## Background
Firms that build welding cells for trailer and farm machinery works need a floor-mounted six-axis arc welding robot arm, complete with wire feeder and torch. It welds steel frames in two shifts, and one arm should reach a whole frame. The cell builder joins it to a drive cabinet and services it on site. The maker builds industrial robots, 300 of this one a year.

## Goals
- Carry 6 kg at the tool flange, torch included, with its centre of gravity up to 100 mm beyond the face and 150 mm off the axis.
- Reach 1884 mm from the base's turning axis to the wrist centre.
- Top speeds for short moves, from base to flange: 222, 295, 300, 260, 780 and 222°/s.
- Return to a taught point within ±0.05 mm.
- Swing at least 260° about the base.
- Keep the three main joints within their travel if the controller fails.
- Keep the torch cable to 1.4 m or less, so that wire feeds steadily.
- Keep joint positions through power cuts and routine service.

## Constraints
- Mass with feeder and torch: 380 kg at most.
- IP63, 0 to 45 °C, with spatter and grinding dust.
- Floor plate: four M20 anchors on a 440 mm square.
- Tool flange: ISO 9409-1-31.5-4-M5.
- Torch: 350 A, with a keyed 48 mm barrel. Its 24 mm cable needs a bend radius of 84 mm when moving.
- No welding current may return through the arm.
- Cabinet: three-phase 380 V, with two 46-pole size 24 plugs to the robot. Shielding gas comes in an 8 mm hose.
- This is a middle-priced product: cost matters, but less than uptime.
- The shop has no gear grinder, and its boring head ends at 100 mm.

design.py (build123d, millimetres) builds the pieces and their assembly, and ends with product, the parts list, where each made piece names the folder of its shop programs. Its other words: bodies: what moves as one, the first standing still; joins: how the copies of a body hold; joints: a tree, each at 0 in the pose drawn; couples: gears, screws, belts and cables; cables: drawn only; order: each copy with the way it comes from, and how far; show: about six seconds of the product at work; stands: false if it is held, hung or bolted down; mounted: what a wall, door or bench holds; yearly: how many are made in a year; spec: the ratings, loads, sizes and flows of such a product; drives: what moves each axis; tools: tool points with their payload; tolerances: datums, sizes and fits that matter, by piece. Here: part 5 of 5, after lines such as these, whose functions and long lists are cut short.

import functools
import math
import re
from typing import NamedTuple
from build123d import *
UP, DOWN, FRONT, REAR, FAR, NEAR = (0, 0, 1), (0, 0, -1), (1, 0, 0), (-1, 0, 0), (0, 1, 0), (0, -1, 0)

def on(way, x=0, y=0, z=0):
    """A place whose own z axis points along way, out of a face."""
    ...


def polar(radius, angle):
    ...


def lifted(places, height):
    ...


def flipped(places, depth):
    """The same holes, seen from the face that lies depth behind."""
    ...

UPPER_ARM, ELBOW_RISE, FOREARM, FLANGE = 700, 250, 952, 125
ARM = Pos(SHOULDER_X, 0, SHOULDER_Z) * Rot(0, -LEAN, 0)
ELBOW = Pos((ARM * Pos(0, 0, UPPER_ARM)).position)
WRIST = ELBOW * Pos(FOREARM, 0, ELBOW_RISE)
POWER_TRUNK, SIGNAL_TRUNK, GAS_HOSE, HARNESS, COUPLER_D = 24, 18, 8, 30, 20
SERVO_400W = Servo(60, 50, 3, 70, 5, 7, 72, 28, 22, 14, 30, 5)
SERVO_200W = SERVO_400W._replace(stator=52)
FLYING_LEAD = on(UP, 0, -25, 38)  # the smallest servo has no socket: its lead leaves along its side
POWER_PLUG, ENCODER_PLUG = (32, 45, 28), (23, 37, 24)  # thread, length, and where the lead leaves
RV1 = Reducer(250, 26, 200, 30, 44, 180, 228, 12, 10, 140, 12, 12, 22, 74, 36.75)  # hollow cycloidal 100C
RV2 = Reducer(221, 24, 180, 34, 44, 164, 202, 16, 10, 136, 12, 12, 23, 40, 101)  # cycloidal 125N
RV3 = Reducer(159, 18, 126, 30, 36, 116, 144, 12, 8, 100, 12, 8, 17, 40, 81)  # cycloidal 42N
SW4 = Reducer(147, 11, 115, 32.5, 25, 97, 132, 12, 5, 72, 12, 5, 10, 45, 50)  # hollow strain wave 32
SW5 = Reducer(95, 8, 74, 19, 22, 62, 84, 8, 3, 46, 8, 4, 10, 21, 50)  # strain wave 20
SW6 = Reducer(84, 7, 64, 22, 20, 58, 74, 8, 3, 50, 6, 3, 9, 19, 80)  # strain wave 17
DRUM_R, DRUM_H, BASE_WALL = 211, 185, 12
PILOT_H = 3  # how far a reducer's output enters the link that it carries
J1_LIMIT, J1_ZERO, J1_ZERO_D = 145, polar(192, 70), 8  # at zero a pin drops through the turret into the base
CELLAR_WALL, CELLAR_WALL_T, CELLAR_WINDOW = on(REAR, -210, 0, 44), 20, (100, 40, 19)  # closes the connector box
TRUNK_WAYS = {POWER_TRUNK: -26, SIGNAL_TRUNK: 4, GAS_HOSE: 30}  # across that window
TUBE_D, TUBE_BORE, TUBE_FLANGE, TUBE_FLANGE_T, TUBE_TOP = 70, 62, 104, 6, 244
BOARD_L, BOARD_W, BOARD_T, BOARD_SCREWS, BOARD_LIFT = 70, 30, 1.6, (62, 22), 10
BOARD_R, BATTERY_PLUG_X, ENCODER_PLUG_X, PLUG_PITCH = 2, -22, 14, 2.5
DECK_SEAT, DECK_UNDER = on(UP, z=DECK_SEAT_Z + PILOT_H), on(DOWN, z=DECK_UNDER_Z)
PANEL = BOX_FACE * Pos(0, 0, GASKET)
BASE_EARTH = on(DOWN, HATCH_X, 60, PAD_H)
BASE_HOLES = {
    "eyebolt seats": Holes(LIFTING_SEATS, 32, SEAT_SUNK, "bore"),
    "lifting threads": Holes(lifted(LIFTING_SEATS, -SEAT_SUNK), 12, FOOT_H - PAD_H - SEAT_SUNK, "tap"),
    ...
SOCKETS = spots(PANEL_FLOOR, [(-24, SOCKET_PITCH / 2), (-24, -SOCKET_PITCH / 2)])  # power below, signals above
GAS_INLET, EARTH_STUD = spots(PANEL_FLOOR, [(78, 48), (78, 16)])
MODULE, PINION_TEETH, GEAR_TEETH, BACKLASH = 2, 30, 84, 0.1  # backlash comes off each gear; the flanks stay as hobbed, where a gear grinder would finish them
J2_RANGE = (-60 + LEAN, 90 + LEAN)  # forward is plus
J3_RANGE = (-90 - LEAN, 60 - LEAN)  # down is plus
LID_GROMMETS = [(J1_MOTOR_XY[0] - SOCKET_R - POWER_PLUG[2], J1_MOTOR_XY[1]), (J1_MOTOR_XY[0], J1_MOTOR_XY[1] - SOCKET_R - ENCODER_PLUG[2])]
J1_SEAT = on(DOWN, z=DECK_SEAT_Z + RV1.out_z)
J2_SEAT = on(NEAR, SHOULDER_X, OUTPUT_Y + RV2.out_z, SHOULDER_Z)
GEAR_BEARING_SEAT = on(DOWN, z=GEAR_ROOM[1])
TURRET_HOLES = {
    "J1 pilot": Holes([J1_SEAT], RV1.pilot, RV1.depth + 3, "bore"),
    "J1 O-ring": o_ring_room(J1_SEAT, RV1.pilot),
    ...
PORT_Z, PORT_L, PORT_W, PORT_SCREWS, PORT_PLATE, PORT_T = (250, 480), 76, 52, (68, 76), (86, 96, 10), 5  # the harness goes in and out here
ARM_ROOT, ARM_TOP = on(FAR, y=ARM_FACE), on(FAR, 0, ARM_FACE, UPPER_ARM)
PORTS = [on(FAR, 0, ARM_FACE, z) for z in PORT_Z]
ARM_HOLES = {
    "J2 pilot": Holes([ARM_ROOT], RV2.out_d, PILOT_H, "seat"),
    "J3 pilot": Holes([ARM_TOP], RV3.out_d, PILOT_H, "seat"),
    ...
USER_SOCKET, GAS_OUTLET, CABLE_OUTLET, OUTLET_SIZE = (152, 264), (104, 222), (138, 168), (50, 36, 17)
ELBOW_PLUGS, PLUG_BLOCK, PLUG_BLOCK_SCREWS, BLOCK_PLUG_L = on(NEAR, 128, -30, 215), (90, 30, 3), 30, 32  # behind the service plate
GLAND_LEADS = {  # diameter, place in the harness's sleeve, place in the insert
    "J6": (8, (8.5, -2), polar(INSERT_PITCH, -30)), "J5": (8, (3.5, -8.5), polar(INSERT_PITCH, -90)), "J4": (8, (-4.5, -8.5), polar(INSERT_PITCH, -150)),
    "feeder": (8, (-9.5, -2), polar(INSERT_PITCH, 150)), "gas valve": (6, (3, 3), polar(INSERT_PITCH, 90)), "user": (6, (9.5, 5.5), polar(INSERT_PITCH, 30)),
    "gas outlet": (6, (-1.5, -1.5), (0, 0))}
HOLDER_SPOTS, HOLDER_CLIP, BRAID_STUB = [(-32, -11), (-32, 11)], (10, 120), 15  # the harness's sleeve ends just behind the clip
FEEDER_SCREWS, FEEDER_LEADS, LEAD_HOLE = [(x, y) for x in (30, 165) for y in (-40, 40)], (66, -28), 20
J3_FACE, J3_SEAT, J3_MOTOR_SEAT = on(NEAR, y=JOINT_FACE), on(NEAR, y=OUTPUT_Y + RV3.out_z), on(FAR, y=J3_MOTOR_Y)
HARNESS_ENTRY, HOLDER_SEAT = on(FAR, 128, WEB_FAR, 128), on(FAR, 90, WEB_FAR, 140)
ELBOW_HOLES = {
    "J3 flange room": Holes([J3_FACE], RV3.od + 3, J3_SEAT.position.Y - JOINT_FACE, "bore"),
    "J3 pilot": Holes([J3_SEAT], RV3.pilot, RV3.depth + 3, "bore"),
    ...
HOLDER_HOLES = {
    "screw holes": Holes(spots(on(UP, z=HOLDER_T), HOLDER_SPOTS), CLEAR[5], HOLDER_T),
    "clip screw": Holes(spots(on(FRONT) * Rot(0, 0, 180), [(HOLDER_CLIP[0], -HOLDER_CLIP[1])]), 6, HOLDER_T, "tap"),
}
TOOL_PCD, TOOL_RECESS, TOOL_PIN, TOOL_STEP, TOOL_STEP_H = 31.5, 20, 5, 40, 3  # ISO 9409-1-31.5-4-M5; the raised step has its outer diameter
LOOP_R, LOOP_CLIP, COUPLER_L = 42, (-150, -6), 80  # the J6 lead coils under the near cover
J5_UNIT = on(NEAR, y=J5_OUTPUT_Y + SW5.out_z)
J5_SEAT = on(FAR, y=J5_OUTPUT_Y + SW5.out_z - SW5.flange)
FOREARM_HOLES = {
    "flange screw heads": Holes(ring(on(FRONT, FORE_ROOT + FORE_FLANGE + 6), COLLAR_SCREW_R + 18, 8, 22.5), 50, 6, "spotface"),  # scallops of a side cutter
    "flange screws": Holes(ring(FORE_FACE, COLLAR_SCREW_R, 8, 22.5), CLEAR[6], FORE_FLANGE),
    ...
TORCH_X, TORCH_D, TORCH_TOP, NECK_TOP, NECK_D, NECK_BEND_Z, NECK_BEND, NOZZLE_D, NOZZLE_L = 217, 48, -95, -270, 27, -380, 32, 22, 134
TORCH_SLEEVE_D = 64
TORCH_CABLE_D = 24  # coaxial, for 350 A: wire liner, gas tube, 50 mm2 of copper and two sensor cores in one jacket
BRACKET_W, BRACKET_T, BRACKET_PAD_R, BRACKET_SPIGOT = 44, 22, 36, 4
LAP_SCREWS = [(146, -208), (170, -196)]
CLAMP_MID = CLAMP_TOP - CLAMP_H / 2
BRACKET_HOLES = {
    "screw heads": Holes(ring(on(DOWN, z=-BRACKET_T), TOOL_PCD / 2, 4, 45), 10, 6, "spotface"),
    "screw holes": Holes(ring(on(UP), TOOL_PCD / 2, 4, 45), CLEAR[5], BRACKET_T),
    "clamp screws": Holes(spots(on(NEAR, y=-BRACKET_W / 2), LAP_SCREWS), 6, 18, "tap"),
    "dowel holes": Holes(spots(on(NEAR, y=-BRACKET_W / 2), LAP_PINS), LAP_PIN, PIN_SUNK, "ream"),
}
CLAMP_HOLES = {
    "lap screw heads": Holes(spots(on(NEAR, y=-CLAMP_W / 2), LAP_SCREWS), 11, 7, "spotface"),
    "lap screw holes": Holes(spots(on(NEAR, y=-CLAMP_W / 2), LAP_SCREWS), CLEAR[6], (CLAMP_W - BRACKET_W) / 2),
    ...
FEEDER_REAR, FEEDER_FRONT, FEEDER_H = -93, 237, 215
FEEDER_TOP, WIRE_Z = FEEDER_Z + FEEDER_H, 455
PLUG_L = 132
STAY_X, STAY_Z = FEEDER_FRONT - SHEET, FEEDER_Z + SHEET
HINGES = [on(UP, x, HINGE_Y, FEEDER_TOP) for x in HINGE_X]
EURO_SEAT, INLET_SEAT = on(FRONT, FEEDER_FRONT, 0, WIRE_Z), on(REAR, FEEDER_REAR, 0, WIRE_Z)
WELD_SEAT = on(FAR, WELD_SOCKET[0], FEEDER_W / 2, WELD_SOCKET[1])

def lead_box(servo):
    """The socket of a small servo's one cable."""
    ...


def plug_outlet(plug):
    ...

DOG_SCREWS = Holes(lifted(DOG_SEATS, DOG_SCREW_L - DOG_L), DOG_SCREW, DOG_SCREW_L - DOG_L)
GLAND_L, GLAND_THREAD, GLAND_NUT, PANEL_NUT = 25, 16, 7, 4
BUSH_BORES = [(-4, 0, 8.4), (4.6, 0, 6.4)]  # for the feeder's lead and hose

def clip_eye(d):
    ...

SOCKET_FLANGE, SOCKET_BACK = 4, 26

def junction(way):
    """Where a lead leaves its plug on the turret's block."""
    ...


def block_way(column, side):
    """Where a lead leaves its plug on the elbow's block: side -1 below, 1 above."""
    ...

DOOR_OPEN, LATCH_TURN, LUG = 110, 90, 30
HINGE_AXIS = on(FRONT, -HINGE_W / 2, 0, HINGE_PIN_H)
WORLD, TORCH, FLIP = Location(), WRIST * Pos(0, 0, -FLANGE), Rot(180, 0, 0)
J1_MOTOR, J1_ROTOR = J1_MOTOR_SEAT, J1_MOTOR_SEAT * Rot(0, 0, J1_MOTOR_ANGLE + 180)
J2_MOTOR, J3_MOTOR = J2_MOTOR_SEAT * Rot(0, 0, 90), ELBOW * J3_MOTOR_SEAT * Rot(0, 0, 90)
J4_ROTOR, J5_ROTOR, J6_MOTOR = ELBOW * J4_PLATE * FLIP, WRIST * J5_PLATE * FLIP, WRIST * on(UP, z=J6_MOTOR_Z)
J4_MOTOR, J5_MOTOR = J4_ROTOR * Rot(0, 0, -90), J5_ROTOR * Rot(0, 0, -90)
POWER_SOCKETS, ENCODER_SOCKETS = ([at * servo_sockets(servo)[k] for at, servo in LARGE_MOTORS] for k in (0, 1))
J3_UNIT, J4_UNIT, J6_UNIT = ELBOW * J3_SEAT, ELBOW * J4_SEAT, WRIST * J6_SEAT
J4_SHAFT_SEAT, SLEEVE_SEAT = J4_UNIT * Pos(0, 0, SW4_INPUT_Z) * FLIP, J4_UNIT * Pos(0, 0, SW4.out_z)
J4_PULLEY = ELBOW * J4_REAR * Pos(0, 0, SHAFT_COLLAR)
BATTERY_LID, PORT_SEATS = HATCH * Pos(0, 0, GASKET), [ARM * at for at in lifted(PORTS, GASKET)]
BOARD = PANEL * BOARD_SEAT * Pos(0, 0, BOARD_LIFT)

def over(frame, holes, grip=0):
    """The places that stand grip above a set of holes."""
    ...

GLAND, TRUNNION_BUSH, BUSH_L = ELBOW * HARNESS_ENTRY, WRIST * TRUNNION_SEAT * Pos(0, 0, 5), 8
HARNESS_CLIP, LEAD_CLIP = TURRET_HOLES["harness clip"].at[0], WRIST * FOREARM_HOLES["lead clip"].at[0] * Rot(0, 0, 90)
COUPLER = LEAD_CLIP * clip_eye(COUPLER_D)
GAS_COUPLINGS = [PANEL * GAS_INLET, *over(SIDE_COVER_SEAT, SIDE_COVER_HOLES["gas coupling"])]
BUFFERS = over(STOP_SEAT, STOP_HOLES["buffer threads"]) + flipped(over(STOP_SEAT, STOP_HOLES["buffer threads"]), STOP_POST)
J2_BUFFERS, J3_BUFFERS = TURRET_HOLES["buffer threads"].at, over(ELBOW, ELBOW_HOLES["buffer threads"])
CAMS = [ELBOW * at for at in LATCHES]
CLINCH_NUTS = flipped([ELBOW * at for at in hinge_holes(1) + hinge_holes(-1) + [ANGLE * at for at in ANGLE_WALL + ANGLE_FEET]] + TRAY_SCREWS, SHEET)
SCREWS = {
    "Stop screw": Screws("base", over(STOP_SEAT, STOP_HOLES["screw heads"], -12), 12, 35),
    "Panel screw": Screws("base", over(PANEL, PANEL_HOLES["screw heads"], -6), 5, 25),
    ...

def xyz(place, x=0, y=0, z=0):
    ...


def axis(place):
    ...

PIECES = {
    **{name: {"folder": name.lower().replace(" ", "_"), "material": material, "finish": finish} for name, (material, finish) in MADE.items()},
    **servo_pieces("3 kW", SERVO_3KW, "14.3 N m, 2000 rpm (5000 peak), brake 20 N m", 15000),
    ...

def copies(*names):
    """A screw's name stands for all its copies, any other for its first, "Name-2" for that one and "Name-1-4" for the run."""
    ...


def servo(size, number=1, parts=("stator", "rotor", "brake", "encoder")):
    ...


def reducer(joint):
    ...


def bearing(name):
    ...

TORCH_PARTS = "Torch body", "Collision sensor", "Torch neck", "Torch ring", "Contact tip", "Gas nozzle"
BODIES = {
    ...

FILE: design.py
    "flange": ["Tool flange", "Sealing cap", "J6 flexspline", "Tool pin", "Torch bracket", "Torch clamp", "Clamp cap", "Clamp pin-1-2", "Key pin", *TORCH_PARTS],
    "door": ["Feeder door", "Feeder window", "Pane nut-1-2", "Hinge door leaf-1-2", "Clinch nut-5-8", "Latch housing-1-2", "Latch nut-1-2"],
    "rear latch": ["Latch knob-1", "Latch cam-1"],
    "front latch": ["Latch knob-2", "Latch cam-2"],
}


def hinge(name, fixed, moving, place, way, span=None, **more):
    return {"name": name, "type": "hinge", "on": fixed, "moves": moving, "at": xyz(place), "axis": list(way), **({"range": list(span)} if span else {}), **more}


def geared(follower, driver, ratio, *between, **more):
    return {"follows": follower, "drive": driver, **({"ratio": ratio} if ratio else {}), "between": copies(*between), **more}


def drive(joint, size, number, rated, peak, speed):
    return {"joint": joint, "by": servo(size, number, ("stator", "rotor")), "rated": rated, "peak": peak, "speed": speed, "brake": True}


def put(way, travel, *names):
    return {"put": [names[0]] if names[0][0] == "@" else copies(*names), "from": list(way), "travel": travel}


def put_round(path, *names):
    return {"put": copies(*names), "path": [list(move) for move in path]}


def first(*names):
    return {"put": copies(*names)}


def group(name, *steps):
    return {"group": name, "steps": [step for one in steps for step in (one if isinstance(one, list) else [one])]}


def screw_in(*names):
    """One step for each way that these screws look."""
    steps = {}
    for name in names:
        for copy, at in zip(copies(name), SCREWS[name].at):
            steps.setdefault((name, *axis(at)), []).append(copy)
    return [put(way, SCREWS[name].length + 2, *found) for (name, *way), found in steps.items()]


def each_in(name, places, travel):
    return [put(axis(at), travel, f"{name}-{k}") for k, at in enumerate(places, 1)]


def plug_in(number):
    return [put(axis(places[number - 1]), 14, f"{kind} plug-{number}") for kind, places in (("Power", POWER_SOCKETS), ("Encoder", ENCODER_SOCKETS))]


# The endless belts are slipped over their pulleys with the motor slid in, then tensioned at the motor plate's slots
ORDER = group(
    "robot",
    first("Base"), put(UP, 14, "Stop block"), screw_in("Stop screw"), each_in("J1 buffer", BUFFERS, 12), put(FAR, 14, "Drain screw"),
    put_round([(-30, 0, 0), (0, 0, 30), (-160, 0, 0)], "Cellar grommet"),
    group("centre gear", first("Centre gear"), put(UP, 12, *bearing("Gear"))),  # pressed on the bench, with the gear flat on the anvil
    group("J1 reducer", first(*reducer("J1")), put(UP, 10, "@centre gear"), screw_in("Gear screw, thread lock"), put(DOWN, 5, "J1 carrier O-ring")),
    group("turret", first("Turret"), put(DOWN, 100, "Lip seal-1"), put(DOWN, 5, "J1 case O-ring"), put(DOWN, 90, "@J1 reducer"), screw_in("J1 case screw", "Column screw")),
    put(UP, 130, "@turret"), screw_in("J1 carrier screw"), put(DOWN, 5, "Tube O-ring"), put(DOWN, 250, "Cable tube"), screw_in("Tube screw"),
    group("J1 motor", first(*servo("2 kW")), put(DOWN, 46, "Pinion"), put(DOWN, 5, "End washer"), screw_in("Pinion screw, thread lock")),
    put(UP, 5, "Motor O-ring-1"), put(UP, 70, "@J1 motor"), screw_in("J1 motor screw"), put(UP, 10, "Grease plug-1-2"),
    put(NEAR, 45, "J2 case O-ring"), put(NEAR, 110, *reducer("J2")), screw_in("J2 case screw"),
    put(FAR, 5, "Motor O-ring-2"), put(FAR, 55, *servo("3 kW")), screw_in("J2 motor screw", "J2 input screw, thread lock"), put(FAR, 10, "Grease plug-3-4"), put(FAR, 16, "Core cap-1-2"), put(NEAR, 5, "J2 carrier O-ring"),
    each_in("J2 buffer", J2_BUFFERS, 16),
    *[group(name, first(f"Port grommet-{k}"), *[put(axis(ARM * on(way)), 24, f"Port plate-{2 * k - 1 + half}") for half, way in enumerate((FRONT, REAR))])
      for k, name in enumerate(("lower port", "upper port"), 1)],
    group("upper arm", first("Upper arm"), put(FAR, 5, "Port gasket-1-2"), put(FAR, 8, "@lower port"), put(FAR, 8, "@upper port"), screw_in("Port screw", "Recess screw", "Bleed screw, thread lock")),
    put(NEAR, 60, "@upper arm"), screw_in("J2 output screw"),
    group("J4 reducer", first(*reducer("J4")), put(REAR, 5, "J4 shaft"), screw_in("J4 shaft screw, thread lock")),
    group("J4 motor", first("Motor plate-1"), put(FRONT, 32, *servo("400 W")), screw_in("J4 motor screw"), put(REAR, 24, "Small pulley-1"), screw_in("J4 motor set screw, thread lock")),
    group("elbow", first("Elbow housing"), put(NEAR, 36, "J3 case O-ring"), put(NEAR, 105, *reducer("J3")), screw_in("J3 case screw", "Web screw"),
          put(FAR, 5, "Motor O-ring-3"), put(FAR, 55, *servo("2 kW", 2)), screw_in("J3 motor screw", "J3 input screw, thread lock"), put(FRONT, 10, "Grease plug-5"), put(NEAR, 5, "J3 carrier O-ring"),
          put(FRONT, 280, "@J4 reducer"), screw_in("J4 case screw"), put(REAR, 40, *bearing("Shaft")), put(REAR, 24, "Large pulley"), each_in("Dog screw, thread lock", over(J4_PULLEY, DOG_SCREWS), 10),
          put(REAR, 125, "@J4 motor"), {**first("J4 belt"), "in_place": "wound"}, screw_in("J4 plate screw, thread lock"), each_in("J3 buffer", J3_BUFFERS, 14),
          put(FAR, 18, "Cable gland", "Gland insert"), put_round([(0, -46, 0), (0, 0, 52), (0, -80, 0)], "Gland nut"), put(NEAR, 80, "Elbow plug block"), screw_in("Elbow block screw")),
    put(FAR, 110, "@elbow"), screw_in("J3 output screw"),
    group("sleeve", first("Cable sleeve"), put(FRONT, 22, "Sleeve circlip-1")),
    group("collar", first("Collar"), put(REAR, 20, "@sleeve"), put(FRONT, 8, "Sleeve circlip-2"), put(FRONT, 12, "Forearm pin")),
    put(FRONT, 310, "@collar"), screw_in("J4 output screw"),
    group("J5 motor", first("Motor plate-2"), put(NEAR, 32, *servo("200 W")), screw_in("J5 motor screw"), put(FAR, 24, "Small pulley-2"), screw_in("J5 motor set screw, thread lock")),
    group("tool flange", first("Tool flange"), put(DOWN, 10, "Tool pin"), put(DOWN, 12, "Sealing cap")),  # pressed on the bench
    group("J6 drive", first("Wrist nose"), put(UP, 14, "Nose pin"), put(UP, 27, *servo("100 W")), screw_in("J6 motor screw"), put(DOWN, 50, *reducer("J6")), screw_in("J6 case screw", "J6 input screw, thread lock"),
          put(DOWN, 12, "Lip seal-2"), put(DOWN, 16, "@tool flange"), screw_in("Flange screw, thread lock")),
    group("coupler", first("Lead coupler"), put(FRONT, 50, "Lead clip")),
    group("trunnion", first("Trunnion"), put(FAR, 22, *bearing("Wrist"))),  # pressed on the bench; the outer ring then slides into the cheek
    group("forearm", first("Forearm"), put(FRONT, 135, "Wrist body"), put(FAR, 55, *reducer("J5")), screw_in("J5 case screw", "J5 output screw"),
          put(NEAR, 55, "@trunnion"), screw_in("Trunnion screw"), put(FAR, 24, "Small pulley-3"), screw_in("J5 input set screw, thread lock"),
          put(FAR, 120, "@J5 motor"), {**first("J5 belt"), "in_place": "wound"}, screw_in("J5 plate screw, thread lock"), put(DOWN, 115, "@J6 drive"), screw_in("Nose screw"),
          put(NEAR, 45, "Trunnion bush"), put(NEAR, 20, "@coupler"), screw_in("Lead clip screw, thread lock")),
    put(FRONT, 10, "@forearm"), put_round([(30, 0, 0), (0, 0, 80)], "Forearm screw-1-4"), put_round([(30, 0, 0), (0, 0, -80)], "Forearm screw-5-8"),  # a long 5 mm bit reaches them along the tube
    group("panel", first("Connector panel"), put(REAR, 44, "Base socket-1-2"), screw_in("Socket screw", "Earth screw"), put(FRONT, 12, "Earth nut"), put(REAR, 28, "Gas coupling-1"),
          put(FRONT, 8, "Board standoff-1-4"), put(FRONT, 5, "Battery board"), screw_in("Board screw")),
    put(REAR, 5, "Panel gasket"), put(REAR, 25, "@panel"), screw_in("Panel screw"),
    group("battery", first("Battery lid"), put(DOWN, 5, "Battery pack"), screw_in("Battery screw")),
    screw_in("Base earth screw"), put(UP, 5, "Lid gasket"), put(UP, 26, "@battery"), put(UP, 14, "Thumb screw-1-2"), screw_in("Battery lid screw"),
    group("tray", first("Cable tray"), put(axis(CLINCH_NUTS[-1]), 5, "Clinch nut-13-14"), put(UP, 5, "Turret plug block"), screw_in("Tray block screw", "Tray screw, thread lock")),
    group("tray lid", first("Tray lid"), put(UP, 8, "Grommet-1-2")),
    put(UP, 10, "@tray"), put(UP, 5, "Post washer"), put(UP, 14, "Tray post-1-5"), put(UP, 10, "@tray lid"), screw_in("Tray lid screw"), plug_in(1), plug_in(2), plug_in(3),
    put(FAR, 5, "Harness clip"), screw_in("Turret clip screw"),
    put(FAR, 150, "Harness bracket"), screw_in("Harness bracket screw, thread lock"), put(FRONT, 5, "Harness clip-2"), screw_in("Elbow clip screw, thread lock"),
    put(NEAR, 115, "Side cover"), screw_in("Side cover screw"), put(NEAR, 14, "Gas coupling-2"),
    group("service plate", first("Service plate"), put(NEAR, 16, "User socket", "Gas outlet", "Cable outlet"), put(FAR, 12, "Socket nut-1", "Outlet nut")),
    put(NEAR, 5, "Service gasket"), put(NEAR, 28, "@service plate"), screw_in("Service screw"),
    put(REAR, 40, "Rear gasket"), put(REAR, 40, "Rear cover"), screw_in("Rear cover screw"),
    put(NEAR, 5, "Forearm gasket-1"), put(NEAR, 5, "Forearm cover-1"), put(FAR, 18, "Forearm gasket-2"), put(FAR, 18, "Forearm cover-2"), screw_in("Forearm cover screw"),
    group("door", first("Feeder door"), put(FAR, 5, "Feeder window"), screw_in("Pane screw"), put(FAR, 8, "Pane nut-1-2"), put(NEAR, 14, "Latch housing-1", "Latch knob-1"),
          put(NEAR, 14, "Latch housing-2", "Latch knob-2"), put(FAR, 12, "Latch nut-1-2"), put(FAR, 5, "Latch cam-1-2"), screw_in("Rear cam screw", "Front cam screw"),
          put(DOWN, 5, "Clinch nut-5-8"), put(UP, 5, "Hinge case leaf-1", "Hinge door leaf-1"), put(UP, 5, "Hinge case leaf-2", "Hinge door leaf-2"), screw_in("Door hinge screw")),
    group("angle", first("Feeder angle"), put(FRONT, 5, "Clinch nut-9-10"), put(UP, 5, "Clinch nut-11-12")),
    group("case", first("Feeder case"), put_round([(0, 0, -10), (0, -100, 0)], "Clinch nut-1-4"), put(NEAR, 200, "@angle"), put(NEAR, 200, "Feeder stay"), screw_in("Angle end screw, thread lock")),
    group("feeder", first("Feeder plate"), put(UP, 5, "Feeder sill"), screw_in("Sill screw, thread lock"), put(UP, 5, "@case"), screw_in("Angle floor screw, thread lock")),
    put(UP, 5, "Feeder insulator"), put(UP, 5, "@feeder"), put_round([(0, 0, 56), (0, -100, 0)], "Lead bush"),
    *[put_round([(0, 0, 50), (0, -170, 0)], f"Feeder {part}-{k}") for part in ("bush", "washer") for k in range(1, 5)], put(UP, 245, "Feeder screw"), put(UP, 6, "Roof cap-1-4"),
    put(NEAR, 200, "Wire drive", "Feed rolls", "Roll guard", "Wire guide"), put(NEAR, 30, "Gas valve"), screw_in("Drive screw, thread lock"),
    put(REAR, 14, "Wire inlet"), put_round([(14, 0, 0), (0, -120, 0)], "Inlet nut"), put(FAR, 26, "Welding socket"), put(NEAR, 200, "Socket nut-2"),
    put(FRONT, 18, "Torch connector"), put_round([(-18, 0, 0), (0, -130, 0)], "Connector nut"),
    put(UP, 30, "@door"), screw_in("Case hinge screw"),
    group("clamp", first("Torch clamp"), put(FRONT, 32, "Key pin")),
    group("bracket", first("Torch bracket"), put(NEAR, 12, "Clamp pin-1-2"), put(NEAR, 65, "@clamp"), screw_in("Clamp screw")),  # pressed on the bench, with the bracket flat on the anvil
    put(DOWN, 10, "@bracket"), screw_in("Bracket screw"),
    put(FRONT, 30, *TORCH_PARTS), put(FRONT, 26, "Clamp cap"), screw_in("Cap screw"), put(FRONT, 16, "Torch plug"),
)["steps"]


def lead(d, finish, *runs):
    """runs: (body, frame, points). A place at either end is a socket, and the lead leaves it square."""
    stations = [(body, frame * (p if isinstance(p, Location) else Pos(*p)), isinstance(p, Location)) for body, frame, points in runs for p in points]
    through = []
    for k, (body, at, socket) in enumerate(stations):
        before, after = stations[max(k - 1, 0)][1].position, stations[min(k + 1, len(stations) - 1)][1].position
        way = (at.position - before).normalized() if k else Vector()
        way += (after - at.position).normalized() if k < len(stations) - 1 else Vector()
        if socket:
            way = Plane(at).z_dir * math.copysign(1, Plane(at).z_dir.dot(way))
        through.append([body, xyz(at), [round(v, 3) for v in way.normalized()]])
    return {"d": d, "finish": finish, "through": through}


def base_lead(d, finish, start, below, x, y, above, way):
    """From the connector panel through the cellar's grommet, under the deck and up the J1 tube to the turret's block: over 800 free to twist."""
    return lead(d, finish, ("base", WORLD, [start, *[CELLAR_WALL * Pos(TRUNK_WAYS[d], 0, z) for z in (0, -CELLAR_WALL_T)], *below, on(UP, x, y, 95)]),
                ("turret", WORLD, [on(UP, x, y, TUBE_TOP + 6), *above, junction(way)]))


def wrist_lead(column, z, over_block, body_runs):
    """From the elbow's block, round inside the rear cover and through the J4 sleeve, which it is threaded through before its contacts go into their plug."""
    height = ELBOW_RISE + z
    return lead(8, "black rubber", ("elbow", ELBOW, [ELBOW_PLUGS * block_way(column, 1), *over_block, on(REAR, 14, -54, height), on(REAR, -40, -54, height),
                                                    on(FAR, -67, -27, height), on(FRONT, -40, 0, height)]), *body_runs)


BRAID_END = on(FAR, *(HOLDER_SEAT * HOLDER_HOLES["clip screw"].at[0] * clip_eye(HARNESS)).position) * Pos(0, 0, -BRAID_STUB)


def strand(name, finish, *points):
    """A lead that leaves the harness's sleeve behind the elbow's clip, and passes its own bore of the gland's insert."""
    d, in_sleeve, bore = GLAND_LEADS[name]
    return lead(d, finish, ("elbow", ELBOW, [BRAID_END * Pos(*in_sleeve), *[HARNESS_ENTRY * Pos(*bore, z) for z in (GLAND_L, -GLAND_THREAD)], *points]))


POWER_ENDS, ENCODER_ENDS = [at * plug_outlet(POWER_PLUG) for at in POWER_SOCKETS], [at * plug_outlet(ENCODER_PLUG) for at in ENCODER_SOCKETS]
BASE_SOCKETS = [PANEL * at * Pos(0, 0, -SOCKET_BACK) for at in SOCKETS]
PORT_MOUTHS, BUSH_TOPS = lifted(PORTS, 12), [on(UP, FEEDER_LEADS[0] + u, FEEDER_LEADS[1], STAY_Z + 3) for u, _, _ in BUSH_BORES]
J5_COIL = [(x, -88 - 2 * k, z) for k in range(8) for x, z in [polar(LOOP_R, 60 * k - 90)]]  # 205 degrees of J5 wind it from 44 to 30 radius
TORCH_ARCH = (("elbow", ELBOW, [(FEEDER_FRONT + PLUG_L, 0, WIRE_Z + 3), (440, 0, 469), (540, 0, 470)]),
              ("flange", TORCH, [(40, 0, 336), (145, 0, 329), (206, 0, 288), (224, 0, 200), (219, 0, 70), on(UP, TORCH_X, 0, TORCH_TOP)]))

# Electrics. The cabinet takes 3 x 380 V and holds the six drives, the brake relays, a 24 V 10 A supply, the feed motor's speed controller and the two-channel stop, which cuts the drives and drops the brakes. The stop locks off with a padlock, and the encoders stay fed.
#   Base socket 1, 46 poles of 16 A: three phases for each motor (J1 and J3 14 A peak, J2 22 A on doubled contacts, J4 8 A, J5 5 A, J6 3 A), 24 V 4 A for the six brakes, and earth.
#   Earth goes to the panel's stud and the base's screw, and by a core in each motor lead to every link that carries a motor. The feeder has only low voltage, and is not earthed.
#   Base socket 2, 46 poles: 5 V 1 A and a data pair for each encoder; the user line; and the feeder lead, in which each of these has its own cores:
#     the feed motor, 0 to 24 V 5 A from its speed controller, and its encoder; the gas valve, 24 V 0.25 A from its own output, for pre-flow and post-flow;
#     the torch's collision sensor, a 24 V break contact in the stop circuit, through the torch cable and the control pins of its connector.
#   Battery pack, 3.6 V: through the battery board and the signal trunk to all six encoders, which keep count while the cabinet is off.
#   Power and signal trunks end at the turret's plug block. From there J1 and J2 each have a power lead with the brake pair, and an encoder lead.
#   The arm harness is a braided sleeve round the rest: two leads for J3, which branch off before the elbow; one hybrid lead each for J4, J5 and J6, to the elbow's plug block;
#   the feeder lead, the user line and two gas hoses. They fill 68% of its bore of 28.
#   A clip on the elbow grips the whole harness; its sleeve ends there, and seven leads go on, each sealed in its own bore of the gland's insert.
#   The welder's current comes in at the feeder's welding socket, 350 A, and runs with wire and gas through the torch cable, insulated from the robot.
# The base's connector box, with the battery board, is closed by two gaskets and the cellar's grommet. Cellar and cable tray are open ways that drain; only sheathed leads and IP65 plugs lie there.
# Faced joints without a gasket or an O-ring get flange sealant.
CABLES = [
    base_lead(POWER_TRUNK, "black rubber", BASE_SOCKETS[0], [(-41, -20, 23)], 6, -17, [(-64, -27, 344)], "power"),
    base_lead(SIGNAL_TRUNK, "grey rubber", BASE_SOCKETS[1], [(-59, 1, 24)], -13, 2, [(-83, 1, 333)], "signals"),
    base_lead(GAS_HOSE, "blue plastic", GAS_COUPLINGS[0] * Pos(0, 0, -12), [(-62, 24, 30)], 0, 20, [(-31, 14, 286), (-129, -5, 284)], "gas"),
    lead(4, "green plastic", ("base", WORLD, [BASE_SOCKETS[0] * Pos(48, 0), (-338, 50, 72), PANEL * EARTH_STUD * Pos(0, 0, -16)])),  # earth
    lead(4, "green plastic", ("base", WORLD, [PANEL * EARTH_STUD * Pos(0, 0, -16), (-340, 67, 63), *flipped([BASE_EARTH], BASE_WALL + 6)])),  # earth of the base
    lead(2, "red plastic", ("base", WORLD, [BATTERY_LID * Pos(0, 25, -22), (-318, 30, 110), (-318, 52, 86), (-322, 72, 112), (-346, 73, 146), BOARD * Pos(BATTERY_PLUG_X, PLUG_PITCH / 2, BOARD_T)])),  # battery, plus: long enough to lay the lid aside
    lead(2, "black plastic", ("base", WORLD, [BATTERY_LID * Pos(0, 19, -22), (-312, 24, 110), (-312, 50, 80), (-308, 64, 124), (-334, 54, 139), BOARD * Pos(BATTERY_PLUG_X, -PLUG_PITCH / 2, BOARD_T)])),  # battery, minus
    lead(4, "grey rubber", ("base", WORLD, [BOARD * Pos(ENCODER_PLUG_X, 0, BOARD_T), (-340, 48, 126), BASE_SOCKETS[1] * Pos(48, 0)])),  # back-up to the encoders
    lead(11, "black rubber", ("turret", WORLD, [junction("J1 power"), (-150, 78, 268), on(UP, *LID_GROMMETS[0], 345), POWER_ENDS[0]])),  # J1 power and brake
    lead(7, "grey rubber", ("turret", WORLD, [junction("J1 encoder"), (-58, 29, 338), on(UP, *LID_GROMMETS[1], 370), ENCODER_ENDS[0]])),  # J1 encoder
    lead(11, "black rubber", ("turret", WORLD, [junction("J2 power"), (-60, 37, 254), (14, 35, 262), (60, 72, 317), (80, 95, 429), (92, 109, 570), (128, 135, 660), POWER_ENDS[1]])),  # J2 power and brake
    lead(7, "grey rubber", ("turret", WORLD, [junction("J2 encoder"), (-60, 36, 272), (14, 44, 280), (52, 72, 345), (110, 82, 420), (200, 92, 480), (268, 140, 545), ENCODER_ENDS[1]])),  # J2 encoder
    lead(GAS_HOSE, "blue plastic", ("turret", WORLD, [junction("gas tap"), (-120, -58, 282), (-30, -104, 328), GAS_COUPLINGS[1] * Pos(0, 0, -12)])),  # gas tap on the side cover
    lead(HARNESS, "#1c1c1c fabric",  # arm harness: a loop at J2, inside the upper arm, a loop over the J3 motor
         ("turret", WORLD, [junction("harness"), (-37, 26, 305), (46, 38, 345), (98, 46, 440), on(UP, 110, 47, 560), HARNESS_CLIP * clip_eye(HARNESS)]),
         ("upper arm", ARM, [(-72, 66, 175), (-71, 234, 311), (-32, 218, 404), (10, 126, 422), (5, -14, 266), PORT_MOUTHS[0], (0, -133, 276), on(UP, 0, -159, 339), on(UP, 0, -159, 391), (0, -133, 454), PORT_MOUTHS[1], on(FAR, 0, 150, PORT_Z[1])]),
         ("elbow", ELBOW, [(74, 332, -46), BRAID_END * Pos(0, 0, BRAID_STUB + 10), BRAID_END])),
    lead(11, "black rubber", ("elbow", ELBOW, [BRAID_END * Pos(-5, 6.5), (42, 77, 86)]), ("elbow", WORLD, [POWER_ENDS[2]])),  # J3 power and brake
    lead(7, "grey rubber", ("elbow", ELBOW, [BRAID_END * Pos(4, 9.5), (100, 76, 58)]), ("elbow", WORLD, [ENCODER_ENDS[2]])),  # J3 encoder
    strand("J4", "black rubber", (106, -33, 140), ELBOW_PLUGS * block_way(-1, -1)),  # J4, from the harness
    strand("J5", "black rubber", (128, -32, 145), ELBOW_PLUGS * block_way(0, -1)),  # J5, from the harness
    strand("J6", "black rubber", (150, -33, 140), ELBOW_PLUGS * block_way(1, -1)),  # J6, from the harness
    lead(8, "black rubber", ("elbow", ELBOW, [ELBOW_PLUGS * block_way(-1, 1), (94, -23, 289), (83, 31, 263)]), ("elbow", WORLD, [J4_MOTOR * lead_box(SERVO_400W)])),  # J4
    wrist_lead(0, -4.5, [(103, -42, 291), (45, -49, 257)], [("forearm", WRIST, [on(FRONT, -660, 0, -4.5), (-440, 8, -4)]), ("forearm", WORLD, [J5_MOTOR * lead_box(SERVO_200W)])]),  # J5
    wrist_lead(1, 4.5, [(118, -50, 299), (56, -55, 272)],  # J6, to its coupler
               [("forearm", WRIST, [on(FRONT, -660, 0, 4.5), (-430, -16, 2), (-330, -56, -12), (-255, -82, -24)]), ("forearm", WORLD, lifted([COUPLER], COUPLER_L / 2))]),
    lead(8, "black rubber", ("forearm", WORLD, lifted([COUPLER], -COUPLER_L / 2)), ("forearm", WRIST, [(-58, -87, -38), *J5_COIL[:4]]),  # J6's own lead: a coil round J5, gripped at both ends
         ("wrist", WRIST, [*J5_COIL[4:], (38, -104, 2), (21, -101, 17), (4, -88, 15)]), ("wrist", WORLD, [*lifted([TRUNNION_BUSH], BUSH_L), TRUNNION_BUSH, J6_MOTOR * FLYING_LEAD])),
    strand("user", "grey rubber", (142, -48, 137), (141, -70, 191), (105, -66, 239), (106, -53, 278), (135, -51, 285), (153, -69, 271),  # user line, long enough to lay the plate aside
           on(FAR, USER_SOCKET[0], -95, USER_SOCKET[1])),
    strand("gas outlet", "blue plastic", (117, -51, 142), (96, -63, 182), (70, -72, 242), (92, -66, 279), (123, -58, 255), on(FAR, GAS_OUTLET[0], -95, GAS_OUTLET[1])),  # gas outlet, likewise
    strand("feeder", "black rubber", (98, -29, 130), (65, -28, 179), (62, -31, 260), BUSH_TOPS[0] * Pos(0, 0, -35), BUSH_TOPS[0]),  # feeder lead
    lead(6, "black rubber", ("elbow", ELBOW, [BUSH_TOPS[0], (67, -19, 373), (91, 36, 374), on(UP, 102, 57, 415)])),  # its branch to the feed motor
    lead(4, "black rubber", ("elbow", ELBOW, [BUSH_TOPS[0], (74, -17, 373), (128, 28, 366), (152, 62, 378), on(FRONT, 182, 60, 392)])),  # its branch to the valve
    lead(4, "grey rubber", ("elbow", ELBOW, [BUSH_TOPS[0], (82, -40, 378), (170, -34, 404), (196, -16, 446), on(FRONT, FEEDER_FRONT - 16, -8, WIRE_Z)])),  # its branch to the collision sensor
    strand("gas valve", "blue plastic", (100, -31, 116), (72, -41, 170), (72, -34, 250), BUSH_TOPS[1] * Pos(0, 0, -35), BUSH_TOPS[1], (83, -27, 374), (159, -8, 364), (191, 16, 386),
           on(FAR, 195, 44, 392)),  # gas to the valve
    lead(6, "blue plastic", ("elbow", ELBOW, [on(UP, 195, 84, 405), (195, 56, 438), (200, 16, 450), on(FRONT, FEEDER_FRONT - 16, 8, WIRE_Z)])),  # gas to the torch
    lead(14, "red rubber", ("elbow", ELBOW, [WELD_SEAT * Pos(0, 0, -24), (206, 29, 504), (FEEDER_FRONT - 16, 0, WIRE_Z + 12)])),  # welding current, 50 mm2
    lead(4, "steel", ("elbow", ELBOW, [INLET_SEAT * Pos(0, 0, -12), on(FRONT, 4, 0, WIRE_Z)])),  # wire liner
    lead(4, "steel", ("elbow", ELBOW, [on(FRONT, 154, 0, WIRE_Z), EURO_SEAT * Pos(0, 0, -16)])),  # wire liner
    lead(TORCH_SLEEVE_D, "#1c1c1c fabric", *TORCH_ARCH),  # the torch cable's spatter sleeve
    lead(TORCH_CABLE_D, "black rubber", *TORCH_ARCH),  # torch cable, inside that sleeve
]

def held(face, register, *others, in_line=None, zone=0, centres=()):
    """Datums: the face that seats and the bore that locates. All these bores are gauged to H7. centres: the two bores of a gear pair with their zones; the first is a datum too."""
    def skin(hole):
        return xyz(hole.at[0], hole.d / 2, 0, -0.6 * hole.depth)
    second = [{"at": skin(in_line), "size": "H7", "position": zone}] if in_line else []
    second += [{"at": skin(hole), "size": "H7", "position": position} for hole, position in centres]
    datums = [face, skin(register), *[skin(hole) for hole, _ in centres[:1]]]
    return {"general": "ISO 2768-mK", "datums": datums, "features": [{"at": skin(hole), "size": "H7"} for hole in (register, *others)] + second}

def dowelled(face, holes):
    return {"general": "ISO 2768-mK", "datums": [face], "features": [{"at": xyz(at, z=-holes.depth / 2), "size": "H7", "position": 0.02} for at in holes.at]}


LAP_FACE = xyz(on(NEAR, LAP_SCREWS[0][0] + 12, -BRACKET_W / 2, CLAMP_MID))
# A reducer's input may run about 0.03 off its axis, half the zone, so each motor's spigot is cut in one set-up with the reducer's pilot
# J1's motor spigot is bored from the gear bearing's axis, and their zones hold the gears' centres to +-0.075. With the play of spigot and bearing they close by 0.14 at most,
# which takes 0.1 of the pair's 0.2 of backlash; the quench takes 0.05, and 0.05 is left for run-out and heat
J1_CENTRES = (TURRET_HOLES["gear bearing"], 0.07), (TURRET_HOLES["J1 motor spigot"], 0.08)
TOLERANCES = {
    "Base": held(xyz(DECK_SEAT, RV1.out_d / 2 - 3, z=-PILOT_H), BASE_HOLES["reducer pilot"]),
    "Turret": held(xyz(J2_SEAT, RV2.od / 2), TURRET_HOLES["J2 pilot"], TURRET_HOLES["J1 pilot"], in_line=TURRET_HOLES["J2 motor spigot"], zone=0.07, centres=J1_CENTRES),
    "Upper arm": held(xyz(ARM_ROOT, RV2.out_d / 2 - 3, z=-PILOT_H), ARM_HOLES["J2 pilot"], ARM_HOLES["J3 pilot"]),
    "Elbow housing": held(xyz(J3_SEAT, RV3.od / 2), ELBOW_HOLES["J3 pilot"], ELBOW_HOLES["J4 pilot"], in_line=ELBOW_HOLES["J3 motor spigot"], zone=0.06),
    "Forearm": held(xyz(J5_SEAT, SW5.od / 2), FOREARM_HOLES["J5 pilot"], in_line=FOREARM_HOLES["wrist bearing"], zone=0.03),
    "Torch bracket": dowelled(LAP_FACE, BRACKET_HOLES["dowel holes"]),
    "Torch clamp": dowelled(LAP_FACE, CLAMP_HOLES["dowel holes"]),
}

# The ranges are the bare robot's. With the outside torch cable on, the controller keeps J4 and J6 together within about a half turn each way.
WRIST_RANGE = (-180, 25)
product = {
    "name": "Six-axis arc welding robot arm",
    "yearly": 300,
    "pieces": PIECES,
    "bodies": {body: copies(*names, *[name for name, s in SCREWS.items() if s.body == body]) for body, names in BODIES.items()},
    "joins": [[*copies(a, b), how] for a, b, how in (
        ("Gear bearing inner ring", "Centre gear", "press"), ("Shaft bearing inner ring", "J4 shaft", "press"), ("Wrist bearing inner ring", "Trunnion", "press"),
        ("Lip seal-1", "Turret", "press"), ("Lip seal-2", "Wrist nose", "press"), ("Cable sleeve", "Collar", "press"),
        ("Sleeve circlip-1", "Cable sleeve", "snap"), ("Sleeve circlip-2", "Cable sleeve", "snap"),
        ("Grommet-1", "Tray lid", "snap"), ("Grommet-2", "Tray lid", "snap"), ("Cable outlet", "Service plate", "snap"), ("Torch body", "Clamp cap", "clamp"),
        ("Core cap-1", "Turret", "snap"), ("Core cap-2", "Turret", "snap"), ("Sealing cap", "Tool flange", "press"), ("Tool pin", "Tool flange", "press"),
        ("Lead bush", "Elbow housing", "press"),
        ("Cellar grommet", "Base", "press"), ("Trunnion bush", "Trunnion", "press"), ("Lead coupler", "Lead clip", "clamp"),
        ("Forearm pin", "Collar", "press"), ("Nose pin", "Wrist nose", "press"), ("Key pin", "Torch clamp", "press"), *[(f"Clamp pin-{k}", "Torch bracket", "press") for k in (1, 2)],
        *[(f"Roof cap-{k}", "Feeder case", "snap") for k in range(1, 5)],
        *[(f"Clinch nut-{k}", host, "press") for k, host in enumerate(4 * ["Feeder case"] + 4 * ["Feeder door"] + 4 * ["Feeder angle"] + 2 * ["Cable tray"], 1)])],
    "joints": [
        hinge("J1", "base", "turret", J1_SEAT, UP, (-J1_LIMIT, J1_LIMIT)),
        hinge("J2", "turret", "upper arm", J2_SEAT, FAR, J2_RANGE),
        hinge("J3", "upper arm", "elbow", J3_UNIT, FAR, J3_RANGE),
        hinge("J4", "elbow", "forearm", J4_UNIT, FRONT, (-180, 180)),
        hinge("J5", "forearm", "wrist", WRIST, FAR, WRIST_RANGE),
        hinge("J6", "wrist", "flange", J6_UNIT, DOWN, (-360, 360)),
        hinge("J1 gear", "turret", "J1 gear", GEAR_BEARING_SEAT, UP),
        hinge("J1 rotor", "turret", "J1 rotor", J1_MOTOR, UP),
        hinge("J2 rotor", "turret", "J2 rotor", J2_MOTOR, FAR),
        hinge("J3 rotor", "elbow", "J3 rotor", J3_MOTOR, FAR),
        hinge("J4 shaft", "elbow", "J4 shaft", J4_SHAFT_SEAT, FRONT),
        hinge("J4 rotor", "elbow", "J4 rotor", J4_MOTOR, FRONT),
        hinge("J5 input", "forearm", "J5 input", WRIST * J5_UNIT, FAR),
        hinge("J5 rotor", "forearm", "J5 rotor", J5_MOTOR, FAR),
        hinge("J6 rotor", "wrist", "J6 rotor", J6_MOTOR, DOWN),
        hinge("rear latch", "door", "rear latch", CAMS[0], FAR, (0, LATCH_TURN), holds_by=copies("Latch housing-1", "Latch knob-1")),
        hinge("front latch", "door", "front latch", CAMS[1], FAR, (0, LATCH_TURN), holds_by=copies("Latch housing-2", "Latch knob-2")),
        hinge("door", "elbow", "door", ELBOW * HINGES[0] * HINGE_AXIS, REAR, (0, DOOR_OPEN), holds_by=copies("Hinge case leaf", "Hinge door leaf"),
              after={"rear latch": LATCH_TURN, "front latch": LATCH_TURN}),
    ],
    "couples": [
        geared("J1 gear", "J1", -RV1.ratio, "J1 reducer input", "J1 reducer carrier", unit=True),
        geared("J1 rotor", "J1 gear", -GEAR_TEETH / PINION_TEETH, "Pinion", "Centre gear"),
        geared("J2 rotor", "J2", RV2.ratio, "J2 reducer input", "J2 reducer carrier", unit=True),
        geared("J3 rotor", "J3", -RV3.ratio, "J3 reducer input", "J3 reducer carrier", unit=True),
        geared("J4 shaft", "J4", -SW4.ratio, "J4 wave generator", "J4 flexspline", unit=True),
        geared("J4 rotor", "J4 shaft", None, "Small pulley-1", "Large pulley", belt="J4 belt-1"),
        geared("J5 input", "J5", -SW5.ratio, "J5 wave generator", "J5 flexspline", unit=True),
        geared("J5 rotor", "J5 input", None, "Small pulley-2", "Small pulley-3", belt="J5 belt-1"),
        geared("J6 rotor", "J6", -SW6.ratio, "J6 wave generator", "J6 flexspline", unit=True),
    ],
    "drives": [
        drive("J1", "2 kW", 1, 700, 2000, 222), drive("J2", "3 kW", 1, 1225, 3060, 295), drive("J3", "2 kW", 2, 412, 1029, 300),
        drive("J4", "400 W", 1, 55, 165, 260), drive("J5", "200 W", 1, 22, 56, 780), drive("J6", "100 W", 1, 16, 43, 222),
    ],
    "tools": [{"on": "Tool flange-1", "at": xyz(TORCH), "payload_kg": 6}],
    "tolerances": TOLERANCES,
    "cables": CABLES,
    "order": ORDER,
    "show": [
        {"move": {"J1": -40, "J2": 22, "J3": 6, "J4": 0, "J5": -16, "J6": 0}, "seconds": 1.2},
        {"move": {"J1": -35, "J2": 46, "J3": -8, "J4": 18, "J5": -10, "J6": -25}, "seconds": 1},
        {"move": {"J1": 35, "J2": 46, "J3": -8, "J4": -18, "J5": -10, "J6": 25}, "seconds": 2.4, "steady": True},
        {"move": {"J1": 110, "J2": 10, "J3": -25, "J4": -40, "J5": -45, "J6": 60}, "seconds": 1.3},
        {"move": {"J1": 0, "J2": 0, "J3": 0, "J4": 0, "J5": 0, "J6": 0}, "seconds": 1.5},
    ],
    "stands": False,
    "mounted": ["Base-1"],
    "spec": {"grams": 340000, "volts": 380, "watts": 4500, "ip": 63, "mates": [["Tool flange-1", f"PCD {TOOL_PCD}"]]},
}
